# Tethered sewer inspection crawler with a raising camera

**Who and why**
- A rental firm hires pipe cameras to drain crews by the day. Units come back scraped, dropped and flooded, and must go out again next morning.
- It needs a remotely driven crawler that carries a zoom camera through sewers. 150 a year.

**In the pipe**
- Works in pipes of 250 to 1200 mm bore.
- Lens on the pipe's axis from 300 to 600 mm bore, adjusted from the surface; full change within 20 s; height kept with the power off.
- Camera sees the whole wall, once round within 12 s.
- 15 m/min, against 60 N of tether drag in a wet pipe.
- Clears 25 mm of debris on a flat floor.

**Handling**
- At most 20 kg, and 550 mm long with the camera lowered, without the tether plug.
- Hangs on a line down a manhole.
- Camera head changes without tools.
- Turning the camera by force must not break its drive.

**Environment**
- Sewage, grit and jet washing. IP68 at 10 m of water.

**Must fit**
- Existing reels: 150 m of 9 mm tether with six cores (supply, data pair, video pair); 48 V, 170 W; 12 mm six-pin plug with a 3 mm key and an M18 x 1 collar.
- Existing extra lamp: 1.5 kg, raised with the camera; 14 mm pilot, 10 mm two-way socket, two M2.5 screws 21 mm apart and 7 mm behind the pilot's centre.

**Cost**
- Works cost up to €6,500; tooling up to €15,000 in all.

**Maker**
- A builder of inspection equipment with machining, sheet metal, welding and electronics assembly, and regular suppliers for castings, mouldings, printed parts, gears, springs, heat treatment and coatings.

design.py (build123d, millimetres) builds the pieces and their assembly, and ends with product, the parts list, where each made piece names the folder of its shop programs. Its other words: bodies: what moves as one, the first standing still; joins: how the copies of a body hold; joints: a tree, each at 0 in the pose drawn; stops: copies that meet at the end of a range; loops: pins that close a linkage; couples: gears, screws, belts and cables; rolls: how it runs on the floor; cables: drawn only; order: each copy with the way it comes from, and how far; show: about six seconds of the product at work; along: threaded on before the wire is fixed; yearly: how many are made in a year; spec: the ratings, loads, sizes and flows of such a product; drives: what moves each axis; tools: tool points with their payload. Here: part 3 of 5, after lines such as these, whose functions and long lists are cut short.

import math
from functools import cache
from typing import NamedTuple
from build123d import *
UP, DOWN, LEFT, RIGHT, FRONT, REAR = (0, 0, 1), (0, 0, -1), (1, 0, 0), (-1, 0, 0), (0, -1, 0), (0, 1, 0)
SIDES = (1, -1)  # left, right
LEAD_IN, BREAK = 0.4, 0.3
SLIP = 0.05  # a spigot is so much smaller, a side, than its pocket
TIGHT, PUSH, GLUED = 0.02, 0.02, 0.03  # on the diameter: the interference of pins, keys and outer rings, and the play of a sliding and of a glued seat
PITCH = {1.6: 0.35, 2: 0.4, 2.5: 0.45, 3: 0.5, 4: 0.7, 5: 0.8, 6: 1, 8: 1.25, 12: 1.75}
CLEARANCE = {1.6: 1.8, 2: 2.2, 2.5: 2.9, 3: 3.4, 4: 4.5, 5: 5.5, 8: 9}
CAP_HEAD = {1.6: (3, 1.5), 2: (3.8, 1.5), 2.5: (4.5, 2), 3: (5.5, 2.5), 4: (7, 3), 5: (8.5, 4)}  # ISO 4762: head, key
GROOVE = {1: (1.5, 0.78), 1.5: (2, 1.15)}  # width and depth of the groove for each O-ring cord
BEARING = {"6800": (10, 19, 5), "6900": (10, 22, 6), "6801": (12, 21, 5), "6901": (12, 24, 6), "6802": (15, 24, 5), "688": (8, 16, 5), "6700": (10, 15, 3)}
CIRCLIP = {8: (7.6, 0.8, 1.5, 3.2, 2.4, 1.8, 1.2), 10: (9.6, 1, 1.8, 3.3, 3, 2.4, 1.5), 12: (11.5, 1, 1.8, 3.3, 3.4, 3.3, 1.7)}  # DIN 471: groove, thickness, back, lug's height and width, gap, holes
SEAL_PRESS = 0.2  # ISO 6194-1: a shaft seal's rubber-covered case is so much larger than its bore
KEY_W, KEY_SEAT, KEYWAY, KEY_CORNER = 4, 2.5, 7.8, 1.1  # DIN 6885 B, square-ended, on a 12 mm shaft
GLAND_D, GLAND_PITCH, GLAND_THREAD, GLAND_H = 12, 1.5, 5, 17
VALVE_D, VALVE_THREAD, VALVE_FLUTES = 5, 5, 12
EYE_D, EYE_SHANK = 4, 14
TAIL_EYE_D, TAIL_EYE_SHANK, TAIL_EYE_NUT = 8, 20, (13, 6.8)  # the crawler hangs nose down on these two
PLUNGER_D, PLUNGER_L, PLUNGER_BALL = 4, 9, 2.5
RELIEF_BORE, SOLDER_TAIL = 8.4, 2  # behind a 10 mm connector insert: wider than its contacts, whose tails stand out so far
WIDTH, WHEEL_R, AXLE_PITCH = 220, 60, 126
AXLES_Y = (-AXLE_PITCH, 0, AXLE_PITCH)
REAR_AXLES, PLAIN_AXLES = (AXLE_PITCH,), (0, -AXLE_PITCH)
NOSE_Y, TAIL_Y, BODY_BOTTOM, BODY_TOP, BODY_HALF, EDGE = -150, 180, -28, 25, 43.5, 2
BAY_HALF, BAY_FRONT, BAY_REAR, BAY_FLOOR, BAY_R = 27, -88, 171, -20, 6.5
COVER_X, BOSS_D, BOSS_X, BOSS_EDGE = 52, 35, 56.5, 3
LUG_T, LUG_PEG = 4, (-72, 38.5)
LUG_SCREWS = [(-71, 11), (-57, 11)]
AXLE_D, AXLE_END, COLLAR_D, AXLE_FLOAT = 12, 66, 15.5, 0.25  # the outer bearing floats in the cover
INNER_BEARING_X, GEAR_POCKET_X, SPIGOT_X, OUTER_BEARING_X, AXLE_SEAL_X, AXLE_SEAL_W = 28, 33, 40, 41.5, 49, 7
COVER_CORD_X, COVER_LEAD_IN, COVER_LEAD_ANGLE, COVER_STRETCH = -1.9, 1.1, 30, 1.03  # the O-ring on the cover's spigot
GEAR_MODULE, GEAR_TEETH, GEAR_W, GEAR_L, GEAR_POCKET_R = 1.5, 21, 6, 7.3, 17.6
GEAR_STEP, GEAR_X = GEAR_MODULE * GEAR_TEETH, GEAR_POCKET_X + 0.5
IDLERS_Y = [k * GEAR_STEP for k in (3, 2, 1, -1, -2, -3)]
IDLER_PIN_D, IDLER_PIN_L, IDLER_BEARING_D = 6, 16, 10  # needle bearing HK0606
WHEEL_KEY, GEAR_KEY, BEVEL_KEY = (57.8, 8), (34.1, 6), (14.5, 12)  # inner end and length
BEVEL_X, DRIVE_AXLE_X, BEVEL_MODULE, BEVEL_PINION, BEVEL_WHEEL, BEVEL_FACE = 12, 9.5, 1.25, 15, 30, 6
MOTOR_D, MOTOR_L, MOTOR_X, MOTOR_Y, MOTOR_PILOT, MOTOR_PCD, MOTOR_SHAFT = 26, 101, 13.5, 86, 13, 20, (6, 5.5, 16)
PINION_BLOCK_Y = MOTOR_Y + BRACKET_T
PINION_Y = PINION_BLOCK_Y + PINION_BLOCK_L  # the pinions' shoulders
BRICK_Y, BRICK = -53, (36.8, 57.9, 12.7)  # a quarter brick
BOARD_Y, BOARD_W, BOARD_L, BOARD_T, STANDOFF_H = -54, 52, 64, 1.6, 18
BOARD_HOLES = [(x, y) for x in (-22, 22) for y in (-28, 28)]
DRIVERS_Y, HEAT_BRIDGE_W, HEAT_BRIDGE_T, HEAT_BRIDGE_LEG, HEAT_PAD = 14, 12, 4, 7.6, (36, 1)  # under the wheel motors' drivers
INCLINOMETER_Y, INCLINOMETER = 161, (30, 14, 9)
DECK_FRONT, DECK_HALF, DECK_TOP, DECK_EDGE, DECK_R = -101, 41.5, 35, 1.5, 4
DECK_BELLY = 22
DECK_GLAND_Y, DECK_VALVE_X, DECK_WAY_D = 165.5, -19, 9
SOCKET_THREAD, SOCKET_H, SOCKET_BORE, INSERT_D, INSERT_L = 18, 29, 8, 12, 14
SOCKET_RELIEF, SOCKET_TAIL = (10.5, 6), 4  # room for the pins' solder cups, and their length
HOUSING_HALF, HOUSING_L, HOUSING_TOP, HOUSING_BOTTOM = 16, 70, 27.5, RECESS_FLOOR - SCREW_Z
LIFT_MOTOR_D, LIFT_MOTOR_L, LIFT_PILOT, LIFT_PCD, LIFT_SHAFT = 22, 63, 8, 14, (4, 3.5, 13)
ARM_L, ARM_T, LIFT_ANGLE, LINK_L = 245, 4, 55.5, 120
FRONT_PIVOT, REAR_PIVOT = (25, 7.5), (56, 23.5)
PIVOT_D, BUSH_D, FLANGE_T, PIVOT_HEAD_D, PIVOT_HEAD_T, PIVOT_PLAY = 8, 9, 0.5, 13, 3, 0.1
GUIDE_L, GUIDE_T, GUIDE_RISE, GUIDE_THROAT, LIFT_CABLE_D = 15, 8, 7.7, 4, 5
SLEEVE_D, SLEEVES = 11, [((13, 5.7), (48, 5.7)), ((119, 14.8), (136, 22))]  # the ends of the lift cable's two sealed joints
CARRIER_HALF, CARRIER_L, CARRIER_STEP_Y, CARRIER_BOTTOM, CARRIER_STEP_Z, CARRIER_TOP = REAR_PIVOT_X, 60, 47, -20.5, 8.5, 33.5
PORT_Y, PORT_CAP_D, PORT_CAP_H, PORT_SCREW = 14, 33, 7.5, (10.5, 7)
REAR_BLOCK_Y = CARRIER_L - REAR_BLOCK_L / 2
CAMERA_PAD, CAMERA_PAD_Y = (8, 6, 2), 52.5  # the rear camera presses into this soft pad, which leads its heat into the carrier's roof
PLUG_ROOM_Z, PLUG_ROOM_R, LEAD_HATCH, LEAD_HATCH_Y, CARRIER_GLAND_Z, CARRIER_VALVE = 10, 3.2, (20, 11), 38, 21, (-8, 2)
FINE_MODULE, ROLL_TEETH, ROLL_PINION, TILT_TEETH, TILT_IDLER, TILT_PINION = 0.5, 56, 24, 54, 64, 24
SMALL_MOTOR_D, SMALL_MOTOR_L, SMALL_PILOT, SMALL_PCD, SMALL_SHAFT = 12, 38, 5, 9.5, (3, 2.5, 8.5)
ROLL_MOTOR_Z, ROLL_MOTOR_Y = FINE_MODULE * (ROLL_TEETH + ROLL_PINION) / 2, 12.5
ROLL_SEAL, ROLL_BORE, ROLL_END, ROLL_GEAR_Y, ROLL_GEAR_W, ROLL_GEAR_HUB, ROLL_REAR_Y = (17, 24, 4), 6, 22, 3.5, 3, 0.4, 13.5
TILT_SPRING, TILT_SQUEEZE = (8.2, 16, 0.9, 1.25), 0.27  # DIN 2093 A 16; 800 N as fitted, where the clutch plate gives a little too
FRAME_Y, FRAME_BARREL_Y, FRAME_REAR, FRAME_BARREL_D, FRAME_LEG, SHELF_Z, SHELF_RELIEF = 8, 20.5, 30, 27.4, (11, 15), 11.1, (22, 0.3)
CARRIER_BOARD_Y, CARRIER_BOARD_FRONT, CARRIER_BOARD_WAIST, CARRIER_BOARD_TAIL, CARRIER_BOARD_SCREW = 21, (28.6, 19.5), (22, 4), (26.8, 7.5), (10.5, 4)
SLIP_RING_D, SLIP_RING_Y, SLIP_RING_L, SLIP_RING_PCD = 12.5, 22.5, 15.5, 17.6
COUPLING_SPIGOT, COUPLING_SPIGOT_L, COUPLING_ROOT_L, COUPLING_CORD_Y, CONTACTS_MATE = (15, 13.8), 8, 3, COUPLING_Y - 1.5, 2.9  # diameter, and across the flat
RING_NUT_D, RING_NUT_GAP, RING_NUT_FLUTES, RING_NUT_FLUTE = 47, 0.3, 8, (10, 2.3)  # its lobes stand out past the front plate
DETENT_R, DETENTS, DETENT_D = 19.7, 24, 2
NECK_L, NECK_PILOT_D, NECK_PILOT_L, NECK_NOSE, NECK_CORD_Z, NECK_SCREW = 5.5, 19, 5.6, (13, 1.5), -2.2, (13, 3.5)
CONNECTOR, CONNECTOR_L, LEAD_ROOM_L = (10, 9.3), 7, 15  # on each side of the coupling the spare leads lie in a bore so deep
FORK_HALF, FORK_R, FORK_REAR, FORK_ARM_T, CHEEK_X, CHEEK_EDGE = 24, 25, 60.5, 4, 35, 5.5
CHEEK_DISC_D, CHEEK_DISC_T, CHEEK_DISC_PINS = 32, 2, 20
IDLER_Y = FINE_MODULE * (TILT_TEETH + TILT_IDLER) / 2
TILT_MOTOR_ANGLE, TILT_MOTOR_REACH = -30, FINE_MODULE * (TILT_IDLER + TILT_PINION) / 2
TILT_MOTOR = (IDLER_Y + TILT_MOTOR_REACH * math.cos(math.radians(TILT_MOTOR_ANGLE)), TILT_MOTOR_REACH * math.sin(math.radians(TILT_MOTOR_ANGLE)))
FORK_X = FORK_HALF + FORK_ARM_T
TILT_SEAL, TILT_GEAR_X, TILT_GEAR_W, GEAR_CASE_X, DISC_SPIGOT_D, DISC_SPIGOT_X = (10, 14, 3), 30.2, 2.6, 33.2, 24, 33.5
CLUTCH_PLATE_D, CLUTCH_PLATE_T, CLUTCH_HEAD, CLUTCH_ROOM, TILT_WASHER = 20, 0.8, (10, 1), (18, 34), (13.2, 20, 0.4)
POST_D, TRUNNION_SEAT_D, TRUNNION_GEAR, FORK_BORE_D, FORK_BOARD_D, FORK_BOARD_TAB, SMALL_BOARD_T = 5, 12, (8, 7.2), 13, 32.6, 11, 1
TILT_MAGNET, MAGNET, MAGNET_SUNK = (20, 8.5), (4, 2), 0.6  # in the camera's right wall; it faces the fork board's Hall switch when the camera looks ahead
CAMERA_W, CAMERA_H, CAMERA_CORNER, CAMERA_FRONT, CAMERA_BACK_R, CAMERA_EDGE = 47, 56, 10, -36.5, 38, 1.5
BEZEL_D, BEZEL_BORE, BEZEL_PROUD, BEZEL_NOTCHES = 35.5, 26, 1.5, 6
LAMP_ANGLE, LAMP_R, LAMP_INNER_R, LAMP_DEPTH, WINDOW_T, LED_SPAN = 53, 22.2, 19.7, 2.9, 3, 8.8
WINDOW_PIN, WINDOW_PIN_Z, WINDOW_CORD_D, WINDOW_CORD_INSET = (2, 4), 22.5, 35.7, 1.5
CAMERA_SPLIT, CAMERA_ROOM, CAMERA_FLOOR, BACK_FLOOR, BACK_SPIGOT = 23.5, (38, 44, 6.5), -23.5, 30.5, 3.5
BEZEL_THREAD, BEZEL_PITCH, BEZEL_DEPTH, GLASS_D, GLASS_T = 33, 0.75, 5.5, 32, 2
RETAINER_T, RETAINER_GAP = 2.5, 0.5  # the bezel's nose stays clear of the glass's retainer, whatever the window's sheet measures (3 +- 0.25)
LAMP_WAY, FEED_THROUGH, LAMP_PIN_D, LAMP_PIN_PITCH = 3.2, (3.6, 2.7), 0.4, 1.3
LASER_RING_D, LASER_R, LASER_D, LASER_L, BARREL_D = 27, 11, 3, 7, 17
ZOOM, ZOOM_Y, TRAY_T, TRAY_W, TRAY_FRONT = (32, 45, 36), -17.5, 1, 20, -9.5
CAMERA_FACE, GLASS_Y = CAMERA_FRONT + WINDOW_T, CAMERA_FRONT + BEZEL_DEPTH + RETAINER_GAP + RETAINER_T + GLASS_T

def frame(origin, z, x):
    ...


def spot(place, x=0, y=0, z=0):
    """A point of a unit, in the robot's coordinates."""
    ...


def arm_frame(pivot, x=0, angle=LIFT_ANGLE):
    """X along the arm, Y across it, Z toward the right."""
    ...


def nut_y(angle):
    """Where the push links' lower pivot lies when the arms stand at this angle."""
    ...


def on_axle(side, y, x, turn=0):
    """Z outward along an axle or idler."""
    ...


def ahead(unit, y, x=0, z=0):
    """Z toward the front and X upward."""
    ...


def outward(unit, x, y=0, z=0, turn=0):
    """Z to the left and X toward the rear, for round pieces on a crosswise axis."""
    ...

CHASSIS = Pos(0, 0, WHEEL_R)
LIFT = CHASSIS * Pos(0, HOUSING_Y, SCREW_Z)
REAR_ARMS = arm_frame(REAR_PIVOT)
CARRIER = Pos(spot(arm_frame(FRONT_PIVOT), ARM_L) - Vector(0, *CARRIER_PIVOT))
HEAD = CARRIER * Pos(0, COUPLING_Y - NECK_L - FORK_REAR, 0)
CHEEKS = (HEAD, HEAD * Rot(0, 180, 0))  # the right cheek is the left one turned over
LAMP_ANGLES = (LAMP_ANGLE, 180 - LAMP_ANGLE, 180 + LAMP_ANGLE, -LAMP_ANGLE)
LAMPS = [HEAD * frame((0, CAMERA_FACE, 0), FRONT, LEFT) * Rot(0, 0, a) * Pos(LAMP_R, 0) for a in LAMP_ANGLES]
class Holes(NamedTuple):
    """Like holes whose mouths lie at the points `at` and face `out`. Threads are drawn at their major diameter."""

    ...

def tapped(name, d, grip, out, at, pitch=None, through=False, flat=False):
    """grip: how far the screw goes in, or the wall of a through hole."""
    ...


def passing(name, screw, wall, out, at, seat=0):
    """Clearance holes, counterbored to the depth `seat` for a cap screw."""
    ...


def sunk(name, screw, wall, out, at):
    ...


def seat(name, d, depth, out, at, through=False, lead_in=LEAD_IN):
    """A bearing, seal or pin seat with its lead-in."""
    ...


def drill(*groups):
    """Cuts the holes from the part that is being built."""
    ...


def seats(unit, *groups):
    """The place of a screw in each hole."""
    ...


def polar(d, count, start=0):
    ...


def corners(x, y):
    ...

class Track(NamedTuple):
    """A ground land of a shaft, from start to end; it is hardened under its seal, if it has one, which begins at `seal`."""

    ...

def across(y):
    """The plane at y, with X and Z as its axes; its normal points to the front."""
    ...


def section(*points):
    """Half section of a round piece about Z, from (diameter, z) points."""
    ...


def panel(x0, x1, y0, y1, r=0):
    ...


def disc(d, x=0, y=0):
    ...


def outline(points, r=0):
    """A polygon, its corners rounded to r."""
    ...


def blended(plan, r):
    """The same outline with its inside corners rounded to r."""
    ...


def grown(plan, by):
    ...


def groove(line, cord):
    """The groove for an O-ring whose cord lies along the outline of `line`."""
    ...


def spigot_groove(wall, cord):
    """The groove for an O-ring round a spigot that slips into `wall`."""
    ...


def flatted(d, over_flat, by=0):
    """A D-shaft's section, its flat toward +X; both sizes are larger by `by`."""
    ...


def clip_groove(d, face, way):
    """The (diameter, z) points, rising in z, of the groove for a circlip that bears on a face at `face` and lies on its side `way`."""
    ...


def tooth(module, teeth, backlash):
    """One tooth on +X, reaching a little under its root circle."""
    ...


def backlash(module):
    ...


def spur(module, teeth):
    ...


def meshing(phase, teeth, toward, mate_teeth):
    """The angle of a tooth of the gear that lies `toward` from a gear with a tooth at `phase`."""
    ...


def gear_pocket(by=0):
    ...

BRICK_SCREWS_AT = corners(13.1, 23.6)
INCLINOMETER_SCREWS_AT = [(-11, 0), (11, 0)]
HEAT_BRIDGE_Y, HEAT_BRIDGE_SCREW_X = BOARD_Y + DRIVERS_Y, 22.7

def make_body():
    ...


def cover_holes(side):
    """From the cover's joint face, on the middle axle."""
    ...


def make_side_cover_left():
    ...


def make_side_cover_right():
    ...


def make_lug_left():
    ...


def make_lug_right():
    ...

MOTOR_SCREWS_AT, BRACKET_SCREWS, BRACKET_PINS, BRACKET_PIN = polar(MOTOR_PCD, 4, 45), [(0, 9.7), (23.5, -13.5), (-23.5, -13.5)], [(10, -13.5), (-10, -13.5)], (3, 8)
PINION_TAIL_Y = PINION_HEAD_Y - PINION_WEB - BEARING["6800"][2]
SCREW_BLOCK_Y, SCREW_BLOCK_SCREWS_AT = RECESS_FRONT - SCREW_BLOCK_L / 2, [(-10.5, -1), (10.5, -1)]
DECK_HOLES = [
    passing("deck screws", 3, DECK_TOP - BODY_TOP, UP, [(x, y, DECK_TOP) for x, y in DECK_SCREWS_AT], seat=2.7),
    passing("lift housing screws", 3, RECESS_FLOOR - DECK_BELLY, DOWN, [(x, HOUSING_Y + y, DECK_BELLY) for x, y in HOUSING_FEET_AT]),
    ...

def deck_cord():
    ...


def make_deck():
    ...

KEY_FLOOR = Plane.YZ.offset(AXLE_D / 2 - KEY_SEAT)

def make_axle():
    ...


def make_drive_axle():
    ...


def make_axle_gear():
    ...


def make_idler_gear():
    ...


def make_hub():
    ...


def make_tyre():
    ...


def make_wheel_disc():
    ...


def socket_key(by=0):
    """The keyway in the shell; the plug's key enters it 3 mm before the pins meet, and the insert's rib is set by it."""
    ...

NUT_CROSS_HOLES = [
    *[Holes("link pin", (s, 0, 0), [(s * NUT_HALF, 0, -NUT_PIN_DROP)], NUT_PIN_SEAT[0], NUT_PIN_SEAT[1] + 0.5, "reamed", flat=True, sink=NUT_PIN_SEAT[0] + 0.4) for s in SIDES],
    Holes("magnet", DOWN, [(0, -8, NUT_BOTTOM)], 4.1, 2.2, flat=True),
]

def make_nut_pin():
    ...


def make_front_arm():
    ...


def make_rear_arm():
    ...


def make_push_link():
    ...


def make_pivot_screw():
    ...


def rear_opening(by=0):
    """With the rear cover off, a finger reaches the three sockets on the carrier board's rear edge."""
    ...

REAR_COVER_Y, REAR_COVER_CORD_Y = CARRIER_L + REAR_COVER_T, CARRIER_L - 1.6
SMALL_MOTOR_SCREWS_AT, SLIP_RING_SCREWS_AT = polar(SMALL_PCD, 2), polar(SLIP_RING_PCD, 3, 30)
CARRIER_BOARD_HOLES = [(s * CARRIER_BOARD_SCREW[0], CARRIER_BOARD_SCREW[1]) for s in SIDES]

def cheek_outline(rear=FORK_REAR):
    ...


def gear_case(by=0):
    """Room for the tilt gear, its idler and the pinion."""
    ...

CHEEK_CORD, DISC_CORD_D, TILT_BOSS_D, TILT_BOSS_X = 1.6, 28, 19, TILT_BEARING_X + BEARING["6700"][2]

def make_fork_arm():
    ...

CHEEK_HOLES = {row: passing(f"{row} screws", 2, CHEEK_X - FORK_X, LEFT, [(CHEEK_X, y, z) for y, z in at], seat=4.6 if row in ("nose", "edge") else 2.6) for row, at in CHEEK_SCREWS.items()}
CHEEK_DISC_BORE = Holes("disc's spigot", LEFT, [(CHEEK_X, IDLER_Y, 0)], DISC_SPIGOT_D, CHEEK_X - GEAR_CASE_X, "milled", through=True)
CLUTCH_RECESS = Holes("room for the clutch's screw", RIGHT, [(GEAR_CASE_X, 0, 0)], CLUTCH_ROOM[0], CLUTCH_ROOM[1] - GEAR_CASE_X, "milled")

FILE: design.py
def make_cheek_cover():
    with BuildPart() as cover:
        extrude(Plane.YZ.offset(FORK_X) * cheek_outline(), amount=CHEEK_X - FORK_X)
        chamfer(cover.edges().group_by(Axis.X)[-1].sort_by(Axis.Y)[:-1], CHEEK_EDGE)
        extrude(Plane.YZ.offset(FORK_X) * gear_case(), amount=GEAR_CASE_X - FORK_X, dir=LEFT, mode=Mode.SUBTRACT)
        extrude(Plane.YZ.offset(FORK_X) * groove(gear_case(CHEEK_CORD), 1), amount=GROOVE[1][1], dir=LEFT, mode=Mode.SUBTRACT)
        extrude(Plane.YZ.offset(CHEEK_X) * groove(disc(DISC_CORD_D, IDLER_Y), 1), amount=GROOVE[1][1], dir=RIGHT, mode=Mode.SUBTRACT)
        drill(*CHEEK_HOLES.values(), CHEEK_DISC_BORE, CLUTCH_RECESS)
    return cover.part


CHEEK_DISC_HOLE = [sunk("post screw", 3, CHEEK_X + CHEEK_DISC_T - DISC_SPIGOT_X, UP, [(0, 0, CHEEK_DISC_T)])]
CHEEK_DISC_PIN_HOLES = [Holes("key holes", UP, [(x, y, CHEEK_DISC_T) for x, y in polar(CHEEK_DISC_PINS, 2)], 2.5, 1.2)]


def make_cheek_disc():
    spigot, foot = DISC_SPIGOT_D - 0.15, DISC_SPIGOT_X - CHEEK_X
    with BuildPart() as plate:
        revolve(section((0, foot), (spigot - 0.6, foot), (spigot, foot + 0.3), (spigot, 0), (CHEEK_DISC_D, 0), (CHEEK_DISC_D, CHEEK_DISC_T - 0.3), (CHEEK_DISC_D - 0.6, CHEEK_DISC_T), (0, CHEEK_DISC_T)), Axis.Z)
        drill(*CHEEK_DISC_HOLE, *CHEEK_DISC_PIN_HOLES)
    return plate.part


POST_L = DISC_SPIGOT_X - FORK_HALF - 0.2  # short of the disc, so that the screw draws the disc onto its O-ring
POST_HOLE = [tapped("disc screw", 3, 4.5, UP, [(0, 0, POST_L)])]

def make_idler_post():
    tight, running = POST_D + 0.025, POST_D - 0.04
    with BuildPart() as post:
        revolve(section((0, 0), (7, 0), (7, 1), (tight, 1), (tight, FORK_ARM_T - 0.3), (running, FORK_ARM_T), (running, POST_L - 0.3), (running - 0.6, POST_L), (0, POST_L)), Axis.Z)
        drill(*POST_HOLE)
    return post.part


TRUNNION_FOOT, TRUNNION_COLLAR, TRUNNION_BORE, TRUNNION_END = CAMERA_ROOM[0] / 2, CAMERA_W / 2 + 0.3, 6, TILT_GEAR_X + TILT_GEAR_W
CLUTCH_SCREW = [tapped("clutch screw", 4, 6, UP, [(0, 0, TRUNNION_END)])]
TILT_TRACK = Track(TILT_SEAL[0], TRUNNION_COLLAR, TILT_GEAR_X - 0.5, FORK_HALF, TILT_SEAL[2])
TRUNNION_SEAT = Track(TRUNNION_SEAT_D + 0.035, TRUNNION_FOOT + LEAD_IN, CAMERA_W / 2)


def trunnion_skin():
    """Press seat in the camera, collar, and the land for seal and bearing; Z runs outward from the camera's middle plane."""
    tight, shaft, wall, collar = TRUNNION_SEAT.d, BEARING["6700"][0], TRUNNION_SEAT.end, TILT_WASHER[0] - 0.2
    return [(tight - 0.8, TRUNNION_FOOT), (tight, TRUNNION_SEAT.start), (tight, wall), (collar, wall), (collar, TRUNNION_COLLAR), (shaft, TRUNNION_COLLAR),
            (shaft, TILT_TRACK.end), (shaft - 0.6, TILT_GEAR_X)]


def gear_seat():
    return flatted(*TRUNNION_GEAR, -SLIP)


def make_drive_trunnion():
    with BuildPart() as trunnion:
        revolve(section((0, TRUNNION_FOOT), *trunnion_skin(), (0, TILT_GEAR_X)), Axis.Z)
        extrude(Plane.XY.offset(TILT_GEAR_X) * gear_seat(), amount=TILT_GEAR_W)
        drill(*CLUTCH_SCREW)
    return trunnion.part


def make_cable_trunnion():
    with BuildPart() as trunnion:
        revolve(section((TRUNNION_BORE, TRUNNION_FOOT), *trunnion_skin(), (TRUNNION_BORE + 2, TILT_GEAR_X), (TRUNNION_BORE, TILT_GEAR_X - 1)), Axis.Z)
    return trunnion.part


def clutch_plate_outline():
    with BuildSketch() as plan:
        Circle(CLUTCH_PLATE_D / 2)
        add(flatted(*TRUNNION_GEAR, SLIP), mode=Mode.SUBTRACT)
    return plan.sketch


def make_clutch_plate():
    with BuildPart() as plate:
        extrude(clutch_plate_outline(), amount=CLUTCH_PLATE_T)
    return plate.part


TILT_WEB = (CLUTCH_PLATE_T, TILT_GEAR_W - TILT_SPRING[3] + TILT_SQUEEZE)  # between the clutch plate and the disc spring
TILT_GEAR_HOLES = [
    Holes("clutch plate", DOWN, [(0, 0, 0)], CLUTCH_PLATE_D + 0.4, TILT_WEB[0], "bored"),
    Holes("disc spring", UP, [(0, 0, TILT_GEAR_W)], TILT_SPRING[1] + 0.4, TILT_GEAR_W - TILT_WEB[1], "bored"),
    Holes("trunnion", UP, [(0, 0, TILT_GEAR_W)], TRUNNION_GEAR[0], TILT_GEAR_W, "reamed", through=True),
]


def make_tilt_gear():
    with BuildPart() as gear:
        extrude(spur(FINE_MODULE, TILT_TEETH), amount=TILT_GEAR_W)
        drill(*TILT_GEAR_HOLES)
    return gear.part


IDLER_HUB = TILT_GEAR_X - FORK_X - 0.1
TILT_IDLER_BORE = [seat("post", POST_D, IDLER_HUB + TILT_GEAR_W + 0.6, DOWN, [(0, 0, -IDLER_HUB)], through=True, lead_in=BREAK)]


def make_tilt_idler():
    with BuildPart() as gear:
        extrude(Plane.XY.offset(-IDLER_HUB) * disc(9), amount=TILT_IDLER_BORE[0].depth)
        extrude(spur(FINE_MODULE, TILT_IDLER), amount=TILT_GEAR_W)
        drill(*TILT_IDLER_BORE)
    return gear.part


# Camera

def camera_outline():
    return panel(-CAMERA_W / 2, CAMERA_W / 2, -CAMERA_H / 2, CAMERA_H / 2, CAMERA_CORNER)


def camera_room(by=0):
    w, h, r = CAMERA_ROOM
    return panel(-w / 2 - by, w / 2 + by, -h / 2 - by, h / 2 + by, r + by)


@cache
def lamp_outline():
    """A corner pocket, about its board's screw; X points away from the lens."""
    with BuildSketch() as plan:
        Polygon((-9, -13), (-3.7, -13), (7.3, 0), (-3.7, 13), (-9, 13), align=None)
        add(disc(2 * LAMP_INNER_R, -LAMP_R), mode=Mode.SUBTRACT)
        add(panel(-12, 12, -9.7, 9.7), mode=Mode.INTERSECT)
        fillet(plan.vertices().sort_by(Axis.X)[-1], 5.5)
        fillet([v for v in plan.vertices() if abs(v.Y) > 9.5], 1.7)
    return plan.sketch


def lamp_pockets():
    """The four pockets as seen from the front."""
    with BuildSketch() as plan:
        for angle in LAMP_ANGLES:
            add(Rot(0, 0, angle) * Pos(LAMP_R, 0) * lamp_outline())
    return plan.sketch


def window_cord():
    half_w, half_h = CAMERA_W / 2 - WINDOW_CORD_INSET, CAMERA_H / 2 - WINDOW_CORD_INSET
    return panel(-half_w, half_w, -half_h, half_h, CAMERA_CORNER - WINDOW_CORD_INSET)


def lamp_spots(x, y=0):
    """A point of each lamp pocket's floor, in the head's coordinates."""
    return [tuple(spot(HEAD.inverse() * lamp, x, y, -LAMP_DEPTH)) for lamp in LAMPS]


BACK_SCREWS_AT, GLASS_CORD_D, LAMP_WALL = corners(10, 24.8), 30, CAMERA_FLOOR - CAMERA_FACE - LAMP_DEPTH
WINDOW_PIN_DEPTH, FEED_THROUGH_DEPTH, LAMP_PINS_AT = WINDOW_PIN[1] - WINDOW_T / 2, FEED_THROUGH[1] + 0.8, [(0, s * LAMP_PIN_PITCH / 2) for s in SIDES]
# The lamps' pockets are shut off from the camera's gas: their screws are blind, and the current passes by the two solid pins of a glass feed-through, set in epoxy
CAMERA_HOLES = [
    Holes("bezel", FRONT, [(0, CAMERA_FACE, 0)], BEZEL_THREAD, GLASS_Y - CAMERA_FACE, "tapped", flat=True, pitch=BEZEL_PITCH, thread=GLASS_Y - GLASS_T - CAMERA_FACE + 0.5),
    Holes("laser ring", FRONT, [(0, GLASS_Y, 0)], LASER_RING_D + 0.1, CAMERA_FLOOR - GLASS_Y, "milled", through=True),
    tapped("lamp screws", 1.6, 3, FRONT, lamp_spots(0), flat=True),
    Holes("lamp leads", FRONT, lamp_spots(LAMP_WAY), 2.5, LAMP_WALL, through=True, flat=True, head_d=FEED_THROUGH[0] + 2 * SLIP, head_depth=FEED_THROUGH_DEPTH),
    Holes("window's pins", FRONT, [(0, CAMERA_FACE, s * WINDOW_PIN_Z) for s in SIDES], WINDOW_PIN[0], WINDOW_PIN_DEPTH + 0.5, "reamed", flat=True),
    tapped("back screws", 2, 4.4, REAR, [(x, CAMERA_SPLIT, z) for x, z in BACK_SCREWS_AT]),
    *[seat("trunnion", TRUNNION_SEAT_D, CAMERA_W / 2 - TRUNNION_FOOT, (s, 0, 0), [(s * CAMERA_W / 2, 0, 0)], through=True, lead_in=BREAK) for s in SIDES],
]
TILT_MAGNET_HOLE = Holes("tilt magnet", RIGHT, [(-CAMERA_W / 2, *TILT_MAGNET)], MAGNET[0] + 0.1, MAGNET[1] + MAGNET_SUNK, flat=True)


def make_camera_housing():
    with BuildPart() as housing:
        extrude(across(CAMERA_SPLIT) * camera_outline(), amount=CAMERA_SPLIT - CAMERA_FACE)
        extrude(across(CAMERA_SPLIT) * camera_room(), amount=CAMERA_SPLIT - CAMERA_FLOOR, mode=Mode.SUBTRACT)
        extrude(across(CAMERA_SPLIT) * camera_room(LEAD_IN), amount=LEAD_IN, taper=45, mode=Mode.SUBTRACT)
        extrude(across(CAMERA_FACE) * lamp_pockets(), amount=LAMP_DEPTH, dir=REAR, mode=Mode.SUBTRACT)
        drill(*CAMERA_HOLES, TILT_MAGNET_HOLE)
        for y, line in ((GLASS_Y, disc(GLASS_CORD_D)), (CAMERA_FACE, disc(WINDOW_CORD_D)), (CAMERA_FACE, window_cord())):
            extrude(across(y) * groove(line, 1), amount=GROOVE[1][1], dir=REAR, mode=Mode.SUBTRACT)
    return housing.part


BACK_WALL, BACK_CORD_Y, TRAY_SCREWS_AT, ZOOM_SCREWS_Y = 2, CAMERA_SPLIT - 1.6, [(-5, -6), (5, -6)], (-3.5, 11.5)
BACK_HOLES = [
    passing("housing screws", 2, CAMERA_BACK_R - CAMERA_SPLIT, REAR, [(x, CAMERA_BACK_R, z) for x, z in BACK_SCREWS_AT], seat=CAMERA_BACK_R - CAMERA_SPLIT - 1.6),
    tapped("tray screws", 2, 4, FRONT, [(x, BACK_FLOOR, z) for x, z in TRAY_SCREWS_AT]),
]


def make_camera_back():
    with BuildPart() as back:
        extrude(across(CAMERA_BACK_R + 1) * camera_outline(), amount=CAMERA_BACK_R + 1 - CAMERA_SPLIT)
        extrude(Plane.YZ * disc(2 * CAMERA_BACK_R), amount=CAMERA_W, both=True, mode=Mode.INTERSECT)
        extrude(across(CAMERA_SPLIT) * camera_room(-SLIP), amount=BACK_SPIGOT)
        chamfer(back.edges().group_by(Axis.Y)[0], BREAK)
        extrude(across(BACK_CORD_Y) * spigot_groove(camera_room(), 1), amount=GROOVE[1][0] / 2, both=True, mode=Mode.SUBTRACT)
        extrude(across(BACK_FLOOR) * camera_room(-BACK_WALL), amount=BACK_FLOOR - CAMERA_SPLIT + BACK_SPIGOT, mode=Mode.SUBTRACT)
        drill(*BACK_HOLES)
    return back.part


TRAY_BOTTOM, TRAY_BEND_R = -ZOOM[2] / 2 - TRAY_T, 1
TRAY_HOLES = [
    passing("back screws", 2, TRAY_T, FRONT, [(x, BACK_FLOOR - TRAY_T, z) for x, z in TRAY_SCREWS_AT]),
    passing("zoom screws", 2, TRAY_T, DOWN, [(0, y, TRAY_BOTTOM) for y in ZOOM_SCREWS_Y]),
]


def make_camera_tray():
    with BuildPart() as tray:
        with BuildSketch(Plane.YZ) as bent:
            add(panel(TRAY_FRONT, BACK_FLOOR, TRAY_BOTTOM, 0))
            add(panel(TRAY_FRONT, BACK_FLOOR - TRAY_T, TRAY_BOTTOM + TRAY_T, 0), mode=Mode.SUBTRACT)
            fillet(bent.vertices().sort_by_distance((BACK_FLOOR - TRAY_T, TRAY_BOTTOM + TRAY_T, 0))[0], TRAY_BEND_R)
            fillet(bent.vertices().sort_by_distance((BACK_FLOOR, TRAY_BOTTOM, 0))[0], TRAY_BEND_R + TRAY_T)
        extrude(amount=TRAY_W / 2, both=True)
        drill(*TRAY_HOLES)
    return tray.part


BEZEL_H, BEZEL_RELIEF_Z, BEZEL_CONE_Z = BEZEL_DEPTH + BEZEL_PROUD, BEZEL_DEPTH - 1.3, BEZEL_DEPTH - 1.4
BEZEL_HOLES = [Holes("key notches", UP, [(x, y, BEZEL_H) for x, y in polar(27.8, BEZEL_NOTCHES, 30)], 2.5, 3.4, flat=True)]


def make_bezel():
    relief = BEZEL_THREAD - 1.1
    with BuildPart() as bezel:
        revolve(section((BEZEL_BORE, 0), (relief, 0), (BEZEL_THREAD, 0.5), (BEZEL_THREAD, BEZEL_RELIEF_Z), (relief, BEZEL_RELIEF_Z), (relief, BEZEL_DEPTH), (BEZEL_D, BEZEL_DEPTH),
                        (BEZEL_D, BEZEL_H - 0.5), (BEZEL_D - 1, BEZEL_H), (32.6, BEZEL_H), (BEZEL_BORE, BEZEL_CONE_Z)), Axis.Z)
        drill(*BEZEL_HOLES)
    return bezel.part


RETAINER_HOLES = [Holes("key holes", UP, [(x, y, RETAINER_T) for x, y in polar(29, 2, 90)], 1.5, 1.2, flat=True)]


def make_lens_retainer():
    """It screws the glass down onto its seat and O-ring; the bezel clamps only the lamps' window."""
    root, lead = BEZEL_THREAD - 0.8, 0.4
    with BuildPart() as retainer:
        revolve(section((BEZEL_BORE, 0), (root, 0), (BEZEL_THREAD, lead), (BEZEL_THREAD, RETAINER_T), (BEZEL_BORE, RETAINER_T)), Axis.Z)
        drill(*RETAINER_HOLES)
    return retainer.part


LASER_HOLES = [Holes("lasers", UP, [(x, y, LASER_L) for x, y in polar(2 * LASER_R, 2, 90)], LASER_D + 0.1, LASER_L, through=True)]


def make_laser_ring():
    bore = BARREL_D + 0.2
    with BuildPart() as holder:
        revolve(section((bore, 0), (LASER_RING_D - 0.6, 0), (LASER_RING_D, 0.3), (LASER_RING_D, LASER_L), (bore + 0.6, LASER_L), (bore, LASER_L - 0.3)), Axis.Z)
        drill(*LASER_HOLES)
    return holder.part


WINDOW_HOLES = [Holes("pins", DOWN, [(0, s * WINDOW_PIN_Z, 0) for s in SIDES], WINDOW_PIN[0] + 0.1, WINDOW_T / 2, flat=True)]


def window_outline():
    with BuildSketch() as plan:
        add(camera_outline())
        Circle(BEZEL_THREAD / 2 + 0.1, mode=Mode.SUBTRACT)
    return plan.sketch


def make_lamp_window():
    """One clear plate over the four lamps; the bezel clamps it onto two O-rings."""
    with BuildPart() as window:
        extrude(window_outline(), amount=WINDOW_T)
        chamfer(window.faces().sort_by(Axis.Z)[-1].outer_wire().edges(), CAMERA_EDGE)
        drill(*WINDOW_HOLES)
    return window.part


# Boards

def make_main_board():
    with BuildPart() as board:
        with BuildSketch():
            RectangleRounded(BOARD_W, BOARD_L, 3)
            with Locations(*BOARD_HOLES):
                Circle(1.6, mode=Mode.SUBTRACT)
        extrude(amount=BOARD_T)
    return board.part


def make_carrier_board():
    """The slip ring's lead comes up past its waist."""
    (front_w, front_l), (waist_w, waist_l), (tail_w, tail_l) = CARRIER_BOARD_FRONT, CARRIER_BOARD_WAIST, CARRIER_BOARD_TAIL
    tail_y = front_l + waist_l
    half = [(front_w / 2, 0), (front_w / 2, front_l), (waist_w / 2, front_l), (waist_w / 2, tail_y), (tail_w / 2, tail_y), (tail_w / 2, tail_y + tail_l)]
    with BuildPart() as board:
        with BuildSketch():
            add(outline(half + [(-x, y) for x, y in half[::-1]], 1))
            with Locations(*CARRIER_BOARD_HOLES):
                Circle(CLEARANCE[2] / 2, mode=Mode.SUBTRACT)
        extrude(amount=SMALL_BOARD_T)
    return board.part


def fork_board_outline():
    """Its forked tab reaches round the tilt bearing's boss, which clocks the board and its gravity sensor."""
    with BuildSketch() as plan:
        Circle(FORK_BOARD_D / 2)
        add(panel(-IDLER_Y + TILT_BOSS_D / 3, 0, -FORK_BOARD_TAB / 2, FORK_BOARD_TAB / 2))
        add(disc(TILT_BOSS_D + 0.3, -IDLER_Y), mode=Mode.SUBTRACT)
    return blended(plan.sketch, 1)


def make_fork_board():
    with BuildPart() as board:
        extrude(fork_board_outline(), amount=SMALL_BOARD_T, dir=UP)
        Hole(POST_D / 2 + 0.1)
    return board.part


def lamp_board_outline():
    return grown(lamp_outline(), -0.2)


def make_lamp_board():
    with BuildPart() as board:
        extrude(lamp_board_outline(), amount=SMALL_BOARD_T, dir=UP)
        Hole(CLEARANCE[1.6] / 2)
        with Locations(*[(LAMP_WAY + x, y) for x, y in LAMP_PINS_AT]):
            Hole(LAMP_PIN_D / 2 + SLIP)
    return board.part


# Bought parts

def hexagon(across_flats, z=0):
    with BuildSketch(Plane.XY.offset(z)) as plan:
        RegularPolygon(across_flats / 2, 6, major_radius=False)
    return plan.sketch


def shank(d, length):
    return [(0, -length), (0.76 * d, -length), (d, 0.12 * d - length)]


@cache
def cap_screw(d, length):
    head, key = CAP_HEAD[d]
    with BuildPart() as screw:
        revolve(section(*shank(d, length), (d, 0), (head, 0), (head, 0.9 * d), (head - 0.17 * d, d), (0, d)), Axis.Z)
        extrude(hexagon(key, d), amount=-0.55 * d, mode=Mode.SUBTRACT)
    return screw.part


@cache
def countersunk_screw(d, length):
    with BuildPart() as screw:
        revolve(section(*shank(d, length), (d, -0.62 * d), (2.24 * d, 0), (0, 0)), Axis.Z)
        extrude(hexagon(0.65 * d), amount=-0.44 * d, mode=Mode.SUBTRACT)
    return screw.part


@cache
def button_screw(d, length):
    with BuildPart() as screw:
        revolve(section(*shank(d, length), (d, 0), (1.9 * d, 0), (1.9 * d, 0.55 * d), (0, 0.55 * d)), Axis.Z)
        fillet(screw.edges().group_by(Axis.Z)[-1], 0.5 * d)
        extrude(hexagon(0.65 * d, 0.55 * d), amount=-0.33 * d, mode=Mode.SUBTRACT)
    return screw.part


@cache
def pan_screw(d, length):
    height = round(0.8 * d, 1)
    with BuildPart() as screw:
        revolve(section(*shank(d, length), (d, 0), (2 * d, 0), (2 * d, height / 2), (1.25 * d, height), (0, height)), Axis.Z)
        with Locations((0, 0, height)):
            Box(d, d / 4, height, mode=Mode.SUBTRACT)
            Box(d / 4, d, height, mode=Mode.SUBTRACT)
    return screw.part


def make_eye_nut():
    with BuildPart() as nut:
        extrude(hexagon(TAIL_EYE_NUT[0]), amount=TAIL_EYE_NUT[1])
        Hole(TAIL_EYE_D / 2)
    return nut.part


def make_eye_bolt():
    with BuildPart() as bolt:
        revolve(section(*shank(EYE_D, EYE_SHANK), (EYE_D, 0), (6.5, 0), (6.5, 1.5), (4, 4.5), (0, 4.5)), Axis.Z)
        with Locations(Plane.YZ * Pos(0, 9)):
            Torus(4.4, 1.4)
    return bolt.part


def make_tail_eye():
    """Its ring stands fore and aft, in line with the pull."""
    with BuildPart() as bolt:
        revolve(section(*shank(TAIL_EYE_D, TAIL_EYE_SHANK), (TAIL_EYE_D, 0), (20, 0), (20, 2), (12, 6), (0, 6)), Axis.Z)
        with Locations(Plane.YZ * Pos(0, 19)):
            Torus(14, 4)
    return bolt.part


@cache
def tube(bore, d, length):
    with BuildPart() as ring:
        with BuildSketch():
            Circle(d / 2)
            if bore:
                Circle(bore / 2, mode=Mode.SUBTRACT)
        extrude(amount=length)
    return ring.part


@cache
def dowel(d, length):
    with BuildPart() as pin:
        extrude(disc(d), amount=length)
        chamfer(pin.edges().filter_by(GeomType.CIRCLE), 0.1 * d)
    return pin.part


def inner_ring(size):
    bore, d, width = BEARING[size]
    return tube(bore, bore + 0.32 * (d - bore), width)


def outer_ring(size):
    bore, d, width = BEARING[size]
    return tube(bore + 0.32 * (d - bore) + 0.5, d, width)


@cache
def lip_seal(shaft, d, width):
    """A cased pressure seal with two lips back to back: the gas presses the inner one onto the shaft and the water the outer one, and grease lies between them."""
    room = d + SEAL_PRESS - shaft
    half = [(1, 0), (0.75, 0), (0.75, 0.3), (0.45, 0.3), (0.2, 0.1), (0, 0.1), (0, 0.25), (0.3, 0.45)]
    shape = half + [(a, 1 - b) for a, b in half[::-1]]
    with BuildPart() as seal:
        revolve(section(*[(shaft + a * room, b * width) for a, b in shape]), Axis.Z)
    return seal.part


@cache
def o_ring(middle_d, cord):
    with BuildPart() as ring:
        Torus(middle_d / 2, cord / 2)
    return ring.part


def laid_o_ring(line, cord):
    """An O-ring as it lies in a groove that is not round."""
    path = line.face().outer_wire()
    with BuildPart() as ring:
        with BuildSketch(Plane(path @ 0, z_dir=path % 0)):
            Circle(cord / 2)
        sweep(path=path)
    return ring.part


def sunk_cord(cord):
    """How far under the joint face an O-ring's middle lies."""
    return GROOVE[cord][1] / 2


@cache
def circlip(shaft):
    """DIN 471, as it sits in its groove."""
    root, t, back, lug, lug_w, gap, hole = CIRCLIP[shaft]
    r, middle = root / 2, (gap + lug_w) / 2
    with BuildPart() as clip:
        with BuildSketch():
            add(disc(root + 1.6 * back, 0, 0.2 * back))
            add(panel(-gap / 2 - lug_w, gap / 2 + lug_w, -r - lug, -0.6 * r))
            Circle(r + lug, mode=Mode.INTERSECT)
            Circle(r, mode=Mode.SUBTRACT)
            add(panel(-gap / 2, gap / 2, -root - lug, 0), mode=Mode.SUBTRACT)
            with Locations(*[(s * middle, -math.sqrt((r + lug - hole) ** 2 - middle**2)) for s in SIDES]):
                Circle(hole / 2, mode=Mode.SUBTRACT)
        extrude(amount=t)
    return clip.part


def disc_spring(inside, outside, t, height):
    """At its free height, the top of its inner edge on z = 0."""
    with BuildPart() as spring:
        revolve(section((outside, -height), (outside, t - height), (inside, 0), (inside, -t)), Axis.Z)
    return spring.part


def make_clutch_screw():
    (head, t), d = CLUTCH_HEAD, CLUTCH_SCREW[0].d
    with BuildPart() as screw:
        revolve(section(*shank(d, 6), (d, 0), (head, 0), (head, t / 2), (head - t, t), (0, t)), Axis.Z)
        extrude(hexagon(2, t), amount=-2.5, mode=Mode.SUBTRACT)
    return screw.part


@cache
def flanged_bush(bore):
    with BuildPart() as bush:
        revolve(section((bore, 0), (bore + 5, 0), (bore + 5, FLANGE_T), (bore + 1, FLANGE_T), (bore + 1, FLANGE_T + ARM_T), (bore, FLANGE_T + ARM_T)), Axis.Z)
    return bush.part


def key(start, length):
    with BuildPart() as bar:
        extrude(KEY_FLOOR * panel(-KEY_W / 2, KEY_W / 2, start, start + length), amount=KEY_W)
    return bar.part


def make_thrust_race():
    """The housing washer with the ball cage."""
    with BuildPart() as race:
        revolve(section((8.2, 0), (16, 0), (16, 1.5), (14.5, 1.5), (14.5, 3.5), (9.5, 3.5), (9.5, 1.5), (8.2, 1.5)), Axis.Z)
    return race.part


def bevel_gear(teeth, mate_teeth, hub):
    """A straight bevel gear with its cone's apex at the origin and a tooth on +X. hub: the (diameter, z) points behind and before the toothed rim."""
    cone, pitch_r, pitch_z = math.atan2(teeth, mate_teeth), BEVEL_MODULE * teeth / 2, BEVEL_MODULE * mate_teeth / 2
    toe, back_teeth = 1 - BEVEL_FACE / math.hypot(pitch_r, pitch_z), teeth / math.cos(cone)
    root = (2 * (pitch_r - 1.25 * BEVEL_MODULE * math.cos(cone)), pitch_z + 1.25 * BEVEL_MODULE * math.sin(cone))
    back_cone = Plane((0, 0, pitch_z + pitch_r * math.tan(cone)), x_dir=(math.cos(cone), 0, -math.sin(cone)), z_dir=(math.sin(cone), 0, math.cos(cone)))
    heel = (back_cone * tooth(BEVEL_MODULE, back_teeth, backlash(BEVEL_MODULE))).face()
    one = Solid.make_loft([heel.outer_wire(), heel.scale(toe, about=(0, 0, 0)).outer_wire()], ruled=True)
    with BuildPart() as gear:
        revolve(section((root[0] * toe, root[1] * toe), root, *hub), Axis.Z)
        with PolarLocations(0, teeth):
            add(one)
    return gear.part


def make_bevel_wheel():
    front, back = BEVEL_X - MOTOR_X, INNER_BEARING_X - MOTOR_X
    with BuildPart() as gear:
        add(bevel_gear(BEVEL_WHEEL, BEVEL_PINION, [(33, back - 1.7), (14.8, back - 1.7), (14.8, back), (AXLE_D, back), (AXLE_D, front), (20, front), (20, 8.5), (25, 8.5)]))
        extrude(Pos(0, 0, front) * Rot(0, 0, 180 / BEVEL_WHEEL) * panel(0, KEYWAY, -KEY_W / 2, KEY_W / 2), amount=back - front, mode=Mode.SUBTRACT)
    return gear.part


def make_bevel_pinion():
    """Its shank runs in the pinion block's two bearings; the motor's shaft slides into it and carries torque only."""
    d, shoulder, end = BEARING["6900"][0], AXLE_PITCH - PINION_Y, AXLE_PITCH - PINION_BLOCK_Y + 0.5
    tight, clip = d + TIGHT / 2, clip_groove(d, AXLE_PITCH - PINION_TAIL_Y, 1)
    with BuildPart() as gear:
        add(bevel_gear(BEVEL_PINION, BEVEL_WHEEL, [(13, shoulder), (tight, shoulder), (tight, clip[0][1]), *clip[1:], (d, end - LEAD_IN), (d - 2 * LEAD_IN, end), (0, end), (0, 14), (10.5, 14)]))
        extrude(Plane.XY.offset(AXLE_PITCH - MOTOR_Y - MOTOR_SHAFT[2] - 0.5) * flatted(*MOTOR_SHAFT[:2], SLIP), amount=MOTOR_SHAFT[2], mode=Mode.SUBTRACT)
    return gear.part


def fine_pinion(teeth, width):
    with BuildPart() as gear:
        extrude(spur(FINE_MODULE, teeth), amount=width)
        extrude(flatted(*SMALL_SHAFT[:2], GLUED), amount=width, mode=Mode.SUBTRACT)
    return gear.part


def gear_motor(d, length, encoder, pilot, shaft, screws):
    """A planetary gear motor's case: the flange on z = 0, then gearbox, motor and encoder below it."""
    gearbox, can = -0.36 * length, encoder[1] - length
    with BuildPart() as case:
        revolve(section((shaft[0] + 0.1, 1.5), (pilot, 1.5), (pilot, 0), (d, 0), (d, gearbox), (d - 1, gearbox), (d - 1, gearbox - 1), (d, gearbox - 1), (d, can),
                        (encoder[0], can), (encoder[0], -length), (0, -length), (0, -6), (shaft[0] + 0.1, -6)), Axis.Z)
        drill(screws)
    return case.part


def motor_shaft(d, over_flat, length):
    with BuildPart() as shaft:
        extrude(Plane.XY.offset(-6) * disc(d), amount=8)
        extrude(Plane.XY.offset(2) * flatted(d, over_flat), amount=length - 2)
    return shaft.part


def unit_threads(d, depth, out, at):
    return Holes("fixing holes", out, at, d, depth, "tapped", through=True, pitch=PITCH[d], thread=depth)


DRIVE_MOTOR_THREADS = unit_threads(2.5, 6, UP, [(x, y, 0) for x, y in MOTOR_SCREWS_AT])
LIFT_MOTOR_THREADS = unit_threads(2, 4.5, UP, [(x, y, 0) for x, y in polar(LIFT_PCD, 3)])
SMALL_MOTOR_THREADS = unit_threads(1.6, 3.5, UP, [(x, y, 0) for x, y in SMALL_MOTOR_SCREWS_AT])
ZOOM_THREADS = unit_threads(2, 4, DOWN, [(0, y, -ZOOM[2] / 2) for y in ZOOM_SCREWS_Y])
STANDOFF_THREAD, STANDOFF_STUD = unit_threads(3, 7, UP, [(0, 0, STANDOFF_H)]), 4.5
BRICK_HOLES = passing("screws", 3, BRICK[2], UP, [(x, y, BRICK[2]) for x, y in BRICK_SCREWS_AT])
INCLINOMETER_HOLES = passing("screws", 3, INCLINOMETER[2], UP, [(x, y, INCLINOMETER[2]) for x, y in INCLINOMETER_SCREWS_AT], seat=INCLINOMETER[2] - 5.5)
SLIP_RING_HOLES = passing("screws", 2, 2, REAR, [(x, FRAME_REAR + 2, z) for x, z in SLIP_RING_SCREWS_AT])


def potted(size, holes):
    with BuildPart() as module:
        extrude(panel(-size[0] / 2, size[0] / 2, -size[1] / 2, size[1] / 2, 2), amount=size[2])
        drill(holes)
    return module.part


def make_standoff():
    with BuildPart() as standoff:
        extrude(hexagon(5), amount=STANDOFF_H)
        extrude(disc(3), amount=-STANDOFF_STUD)
        drill(STANDOFF_THREAD)
    return standoff.part


def make_gland():
    with BuildPart() as gland:
        revolve(section((LIFT_CABLE_D, -GLAND_THREAD), (GLAND_D, -GLAND_THREAD), (GLAND_D, 12), (13.5, 12), (13.5, GLAND_H - 2.5), (9, GLAND_H), (LIFT_CABLE_D, GLAND_H)), Axis.Z)
        for z, height in ((0, 3), (5, 7)):
            with BuildSketch(Plane.XY.offset(z)):
                RegularPolygon(7, 6, major_radius=False)
                Circle(LIFT_CABLE_D / 2, mode=Mode.SUBTRACT)
            extrude(amount=height)
    return gland.part


def make_valve():
    with BuildPart() as valve:
        revolve(section(*shank(VALVE_D, VALVE_THREAD), (VALVE_D, 3), (6.6, 3), (6.6, 8), (4.5, 8.5), (4.5, 10), (0, 10)), Axis.Z)
        extrude(hexagon(7), amount=2.5)
        with BuildSketch(Plane.XY.offset(3)):
            with PolarLocations(3.5, VALVE_FLUTES):
                Circle(0.55)
        extrude(amount=6, mode=Mode.SUBTRACT)
    return valve.part


def contact_insert(plan, length, circle, ways, pin_d, pins, tail=SOLDER_TAIL):
    """A keyed connector insert: pins > 0 stand out from its top by so much, pins < 0 are sockets so deep. The solder tails stand out from its back."""
    with BuildSketch() as contacts:
        with PolarLocations(circle / 2, ways):
            Circle(pin_d / 2)
    with BuildPart() as insert:
        extrude(plan, amount=length, dir=UP)
        extrude(Plane.XY.offset(length) * contacts.sketch, amount=pins, mode=Mode.ADD if pins > 0 else Mode.SUBTRACT)
        extrude(contacts.sketch, amount=-tail)
    return insert.part


def make_tether_insert():
    pins = 5
    with BuildPart() as insert:
        add(contact_insert(disc(INSERT_D), INSERT_L - pins, 7, 6, 1.5, pins, SOCKET_TAIL))
        extrude(socket_key(-SLIP), amount=INSERT_L - pins)
        with Locations((0, 0, INSERT_L - pins)):
            Torus(INSERT_D / 2 - 0.8, 0.6)  # the plug's face seals on this bead
    return insert.part


def head_insert(length, pins):
    return contact_insert(flatted(*CONNECTOR), length, 6, 8, 0.7, pins)


def make_feed_through():
    """A glass bead, fused round two pins that are soldered into the lamp board in front, and to the two leads behind."""
    with BuildPart() as header:
        extrude(disc(FEED_THROUGH[0]), amount=FEED_THROUGH[1])
        with BuildSketch(Plane.XY.offset(-SOLDER_TAIL)):
            with Locations(*LAMP_PINS_AT):
                Circle(LAMP_PIN_D / 2)
        extrude(amount=SOLDER_TAIL + FEED_THROUGH_DEPTH + SMALL_BOARD_T + 0.5)
    return header.part


def make_ball_plunger():
    """Its nose lies on z = 0, and its ball as it sits in a dimple of the ring nut; the spring inside is left out."""
    ball = PLUNGER_BALL / 2
    with BuildPart() as plunger:
        revolve(section(*shank(PLUNGER_D, PLUNGER_L), (PLUNGER_D, -BREAK), (PLUNGER_D - 2 * BREAK, 0), (0, 0)), Axis.Z)
        with Locations((0, 0, RING_NUT_GAP + DETENT_D / 2 - ball * math.sqrt(2))):
            Sphere(ball)
        with Locations((0, 0, -PLUNGER_L)):
            Box(PLUNGER_D, 0.6, 1.4, mode=Mode.SUBTRACT)
    return plunger.part


def make_heat_pad():
    with BuildPart() as pad:
        Box(HEAT_PAD[0], HEAT_BRIDGE_W, HEAT_PAD[1], align=(Align.CENTER, Align.CENTER, Align.MIN))
    return pad.part


def make_camera_pad():
    with BuildPart() as pad:
        Box(*CAMERA_PAD, align=(Align.CENTER, Align.CENTER, Align.MIN))
    return pad.part

def make_slip_ring():
    with BuildPart() as stator:
        extrude(across(SLIP_RING_Y) * disc(SLIP_RING_D), amount=-SLIP_RING_L)
        extrude(across(FRAME_REAR) * disc(22), amount=-2)
        extrude(across(SLIP_RING_Y) * disc(ROLL_BORE), amount=-10, mode=Mode.SUBTRACT)
        drill(SLIP_RING_HOLES)
    return stator.part


def make_zoom_camera():
    w, length, h = ZOOM
    barrel = ZOOM_Y - GLASS_Y - 0.5
    with BuildPart() as camera:
        extrude(across(ZOOM_Y) * panel(-w / 2, w / 2, -h / 2, h / 2, 2), amount=-length)
        lens = section((0, 0), (BARREL_D, 0), (BARREL_D, barrel), (BARREL_D - 2, barrel), (BARREL_D - 3, barrel - 1.5), (BARREL_D - 5, barrel - 1.5), (BARREL_D - 6, barrel - 3), (0, barrel - 2))
        revolve(across(ZOOM_Y) * lens, Axis((0, ZOOM_Y, 0), FRONT))
        drill(ZOOM_THREADS)
    return camera.part


def cable_sleeve(start, end):
    length = math.dist(start, end)
    with BuildPart() as sleeve:
        revolve(section((LIFT_CABLE_D, 0), (LIFT_CABLE_D + 1.5, 0), (SLEEVE_D, 3), (SLEEVE_D, length - 3), (LIFT_CABLE_D + 1.5, length), (LIFT_CABLE_D, length)), Axis.Z)
    return sleeve.part


def make_hall_switch():
    with BuildPart() as switch:
        Box(8, 6, 2.5, align=(Align.CENTER, Align.CENTER, Align.MAX))
    return switch.part


# Assembly

KEY_TURN = {-AXLE_PITCH: 0, 0: 12 * 360 / GEAR_TEETH, AXLE_PITCH: 0}  # whole teeth


def axles(x, ys=AXLES_Y[::-1]):
    """Left then right, each from the rear."""
    return [on_axle(s, y, x, KEY_TURN.get(y, 0)) for s in SIDES for y in ys]


def wheels(x):
    return axles(x, (AXLE_PITCH, -AXLE_PITCH))


def on_plates(plates, x, points):
    """Z outward from the face at x, on the left and then on the right arm or link."""
    left = 1 if Plane(plates).z_dir.X > 0 else -1
    return [plates * Pos(*p, s * left * x) * Rot(0 if s * left > 0 else 180, 0, 0) for s in SIDES for p in points]


FRONT_ARMS, ARM_ENDS = arm_frame(FRONT_PIVOT), [(0, 0), (ARM_L, 0)]
DRIVE_MOTORS = [CHASSIS * frame((s * MOTOR_X, MOTOR_Y, 0), REAR, (s, 0, 0)) for s in SIDES]
COVERS = [CHASSIS * Pos(s * BODY_HALF, 0, 0) for s in SIDES]
LUGS = [CHASSIS * frame((s * COVER_X, 0, 0), (s, 0, 0), (0, s, 0)) for s in SIDES]
LUG_FACES = [CHASSIS * frame((s * (COVER_X + LUG_T), y, z), (s, 0, 0), REAR) for y, z in (*LUG_SCREWS, LUG_PEG) for s in SIDES]
HEAT_BRIDGE = CHASSIS * Pos(0, HEAT_BRIDGE_Y, BAY_FLOOR)
CONVERTER = CHASSIS * Pos(0, BRICK_Y, BAY_FLOOR)
TILT_SENSOR = CHASSIS * Pos(0, INCLINOMETER_Y, BAY_FLOOR)
MAIN_BOARD = CHASSIS * Pos(0, BOARD_Y, BAY_FLOOR + STANDOFF_H)
HALL_SWITCHES = [Pos(0, nut_y(a) + NUT_CROSS_HOLES[-1].at[0][1], WHEEL_R + DECK_BELLY) for a in (LIFT_ANGLE, 0)]
SCREW_BLOCK = CHASSIS * Pos(0, SCREW_BLOCK_Y, DECK_TOP)
LID = LIFT * Pos(0, HOUSING_L, 0)
DECK_GLAND = CHASSIS * Pos(0, DECK_GLAND_Y, DECK_TOP)
CARRIER_GLAND = CARRIER * frame((0, REAR_COVER_Y, CARRIER_GLAND_Z), REAR, LEFT)
CARRIER_BOARD = CARRIER * Pos(0, CARRIER_BOARD_Y, SHELF_Z)
ROLL_SHAFT = CARRIER * frame((0, 0, 0), REAR, LEFT)
SLEEVE_PLACES = [REAR_ARMS * frame(start, Vector(end) - Vector(start), UP) for start, end in SLEEVES]
PORT_CAP = CARRIER * Pos(0, PORT_Y, CARRIER_TOP)
REAR_BLOCK = CARRIER * Pos(0, REAR_BLOCK_Y, CARRIER_TOP)
ROLL_MOTOR = CARRIER * frame((0, ROLL_MOTOR_Y, ROLL_MOTOR_Z), FRONT, LEFT)
ROLL_PINION_PLACE = ahead(CARRIER, ROLL_MOTOR_Y, z=ROLL_MOTOR_Z) * Rot(0, 0, meshing(0, ROLL_TEETH, 0, ROLL_PINION))
NECK = HEAD * frame((0, FORK_REAR, 0), REAR, LEFT)
WINDOW = HEAD * frame((0, CAMERA_FACE, 0), FRONT, LEFT)
IDLER_PHASE = meshing(0, TILT_TEETH, 0, TILT_IDLER)
TILT_PINION_PLACE = outward(HEAD, FORK_HALF, *TILT_MOTOR, meshing(IDLER_PHASE, TILT_IDLER, TILT_MOTOR_ANGLE, TILT_PINION))
FORK_BOARD = outward(CHEEKS[1], FORK_X + 0.5, IDLER_Y)
COVER_CORD, BACK_CORD, REAR_COVER_CORD = gear_pocket(-sunk_cord(1.5)), camera_room(-sunk_cord(1)), rear_opening(-sunk_cord(1))
COUPLING_CORD_D, NECK_CORD_D = COUPLING_SPIGOT[0] - 2 * sunk_cord(1), NECK_PILOT_D - 2 * sunk_cord(1)

if __name__ == "__main__":
    tyre, hub, wheel_disc, axle, drive_axle, axle_gear, idler_gear = make_tyre(), make_hub(), make_wheel_disc(), make_axle(), make_drive_axle(), make_axle_gear(), make_idler_gear()
    nut_pin, bevel_wheel, bevel_pinion, eye_bolt, gland, valve, pivot_screw = make_nut_pin(), make_bevel_wheel(), make_bevel_pinion(), make_eye_bolt(), make_gland(), make_valve(), make_pivot_screw()
    front_arm, rear_arm, push_link, fork_arm, cheek_cover = make_front_arm(), make_rear_arm(), make_push_link(), make_fork_arm(), make_cheek_cover()
    drive_motor = gear_motor(MOTOR_D, MOTOR_L, (24, 11), MOTOR_PILOT, MOTOR_SHAFT, DRIVE_MOTOR_THREADS)
    lift_motor = gear_motor(LIFT_MOTOR_D, LIFT_MOTOR_L, (16, 9), LIFT_PILOT, LIFT_SHAFT, LIFT_MOTOR_THREADS)
    head_motor = gear_motor(SMALL_MOTOR_D, SMALL_MOTOR_L, (8, 8), SMALL_PILOT, SMALL_SHAFT, SMALL_MOTOR_THREADS)
    assembly = Compound(children=[
        CHASSIS * make_body(),  # Body-1
        COVERS[0] * make_side_cover_left(),  # Left side cover-1
        COVERS[1] * make_side_cover_right(),  # Right side cover-1
        *[on_axle(s, 0, BODY_HALF + COVER_CORD_X) * laid_o_ring(COVER_CORD, 1.5) for s in SIDES],  # Side cover O-ring
        *[p * cap_screw(3, 10) for s, cover in zip(SIDES, COVERS) for p in seats(cover, cover_holes(s)[0])],  # Side cover screw
        LUGS[0] * make_lug_left(),  # Left lifting lug-1
        LUGS[1] * make_lug_right(),  # Right lifting lug-1
        *[p * countersunk_screw(4, 10) for p in LUG_FACES[:4]],  # Lug screw
        *[p * cap_screw(5, 4) for p in LUG_FACES[4:]],  # Lug peg
        CHASSIS * make_deck(),  # Deck-1
        CHASSIS * Pos(0, 0, BODY_TOP + sunk_cord(1.5)) * laid_o_ring(deck_cord(), 1.5),  # Deck O-ring-1
        *[p * cap_screw(3, 12) for p in seats(CHASSIS, DECK_HOLES[0])],  # Deck screw
        *[p * drive_axle for p in axles(0, REAR_AXLES)],  # Drive axle
        *[p * axle for p in axles(0, PLAIN_AXLES)],  # Axle
        *[p * axle_gear for p in axles(GEAR_POCKET_X)],  # Axle gear
        *[p * key(*GEAR_KEY) for p in axles(0)],  # Gear key
        *[p * key(*WHEEL_KEY) for p in axles(0)],  # Wheel key
        *[p * inner_ring("6801") for p in axles(INNER_BEARING_X)],  # Inner axle bearing inner ring
        *[p * outer_ring("6801") for p in axles(INNER_BEARING_X)],  # Inner axle bearing outer ring
        *[p * inner_ring("6901") for p in axles(OUTER_BEARING_X)],  # Outer axle bearing inner ring
        *[p * outer_ring("6901") for p in axles(OUTER_BEARING_X)],  # Outer axle bearing outer ring
        *[p * lip_seal(AXLE_D, BEARING["6901"][1], AXLE_SEAL_W) for p in axles(AXLE_SEAL_X)],  # Axle seal
        *[p * idler_gear for p in axles(GEAR_X, IDLERS_Y)],  # Idler gear
        *[p * tube(IDLER_PIN_D + 0.04, IDLER_BEARING_D, GEAR_W) for p in axles(GEAR_X, IDLERS_Y)],  # Idler bearing
        *[p * dowel(IDLER_PIN_D, IDLER_PIN_L) for p in axles(BODY_HALF - IDLER_PIN_L, IDLERS_Y)],  # Idler pin
        *[p * Rot(0, 0, -180 / BEVEL_WHEEL) * bevel_wheel for p in axles(MOTOR_X, REAR_AXLES)],  # Bevel wheel
        *[p * key(*BEVEL_KEY) for p in axles(0, REAR_AXLES)],  # Bevel key
        *[p * Rot(180, 0, 0) * circlip(AXLE_D) for p in axles(BEVEL_X, REAR_AXLES)],  # Bevel circlip
        *[p * Pos(0, 0, AXLE_PITCH - MOTOR_Y) * Rot(180, 0, 0) * bevel_pinion for p in DRIVE_MOTORS],  # Bevel pinion
        *[p * drive_motor for p in DRIVE_MOTORS],  # Drive motor
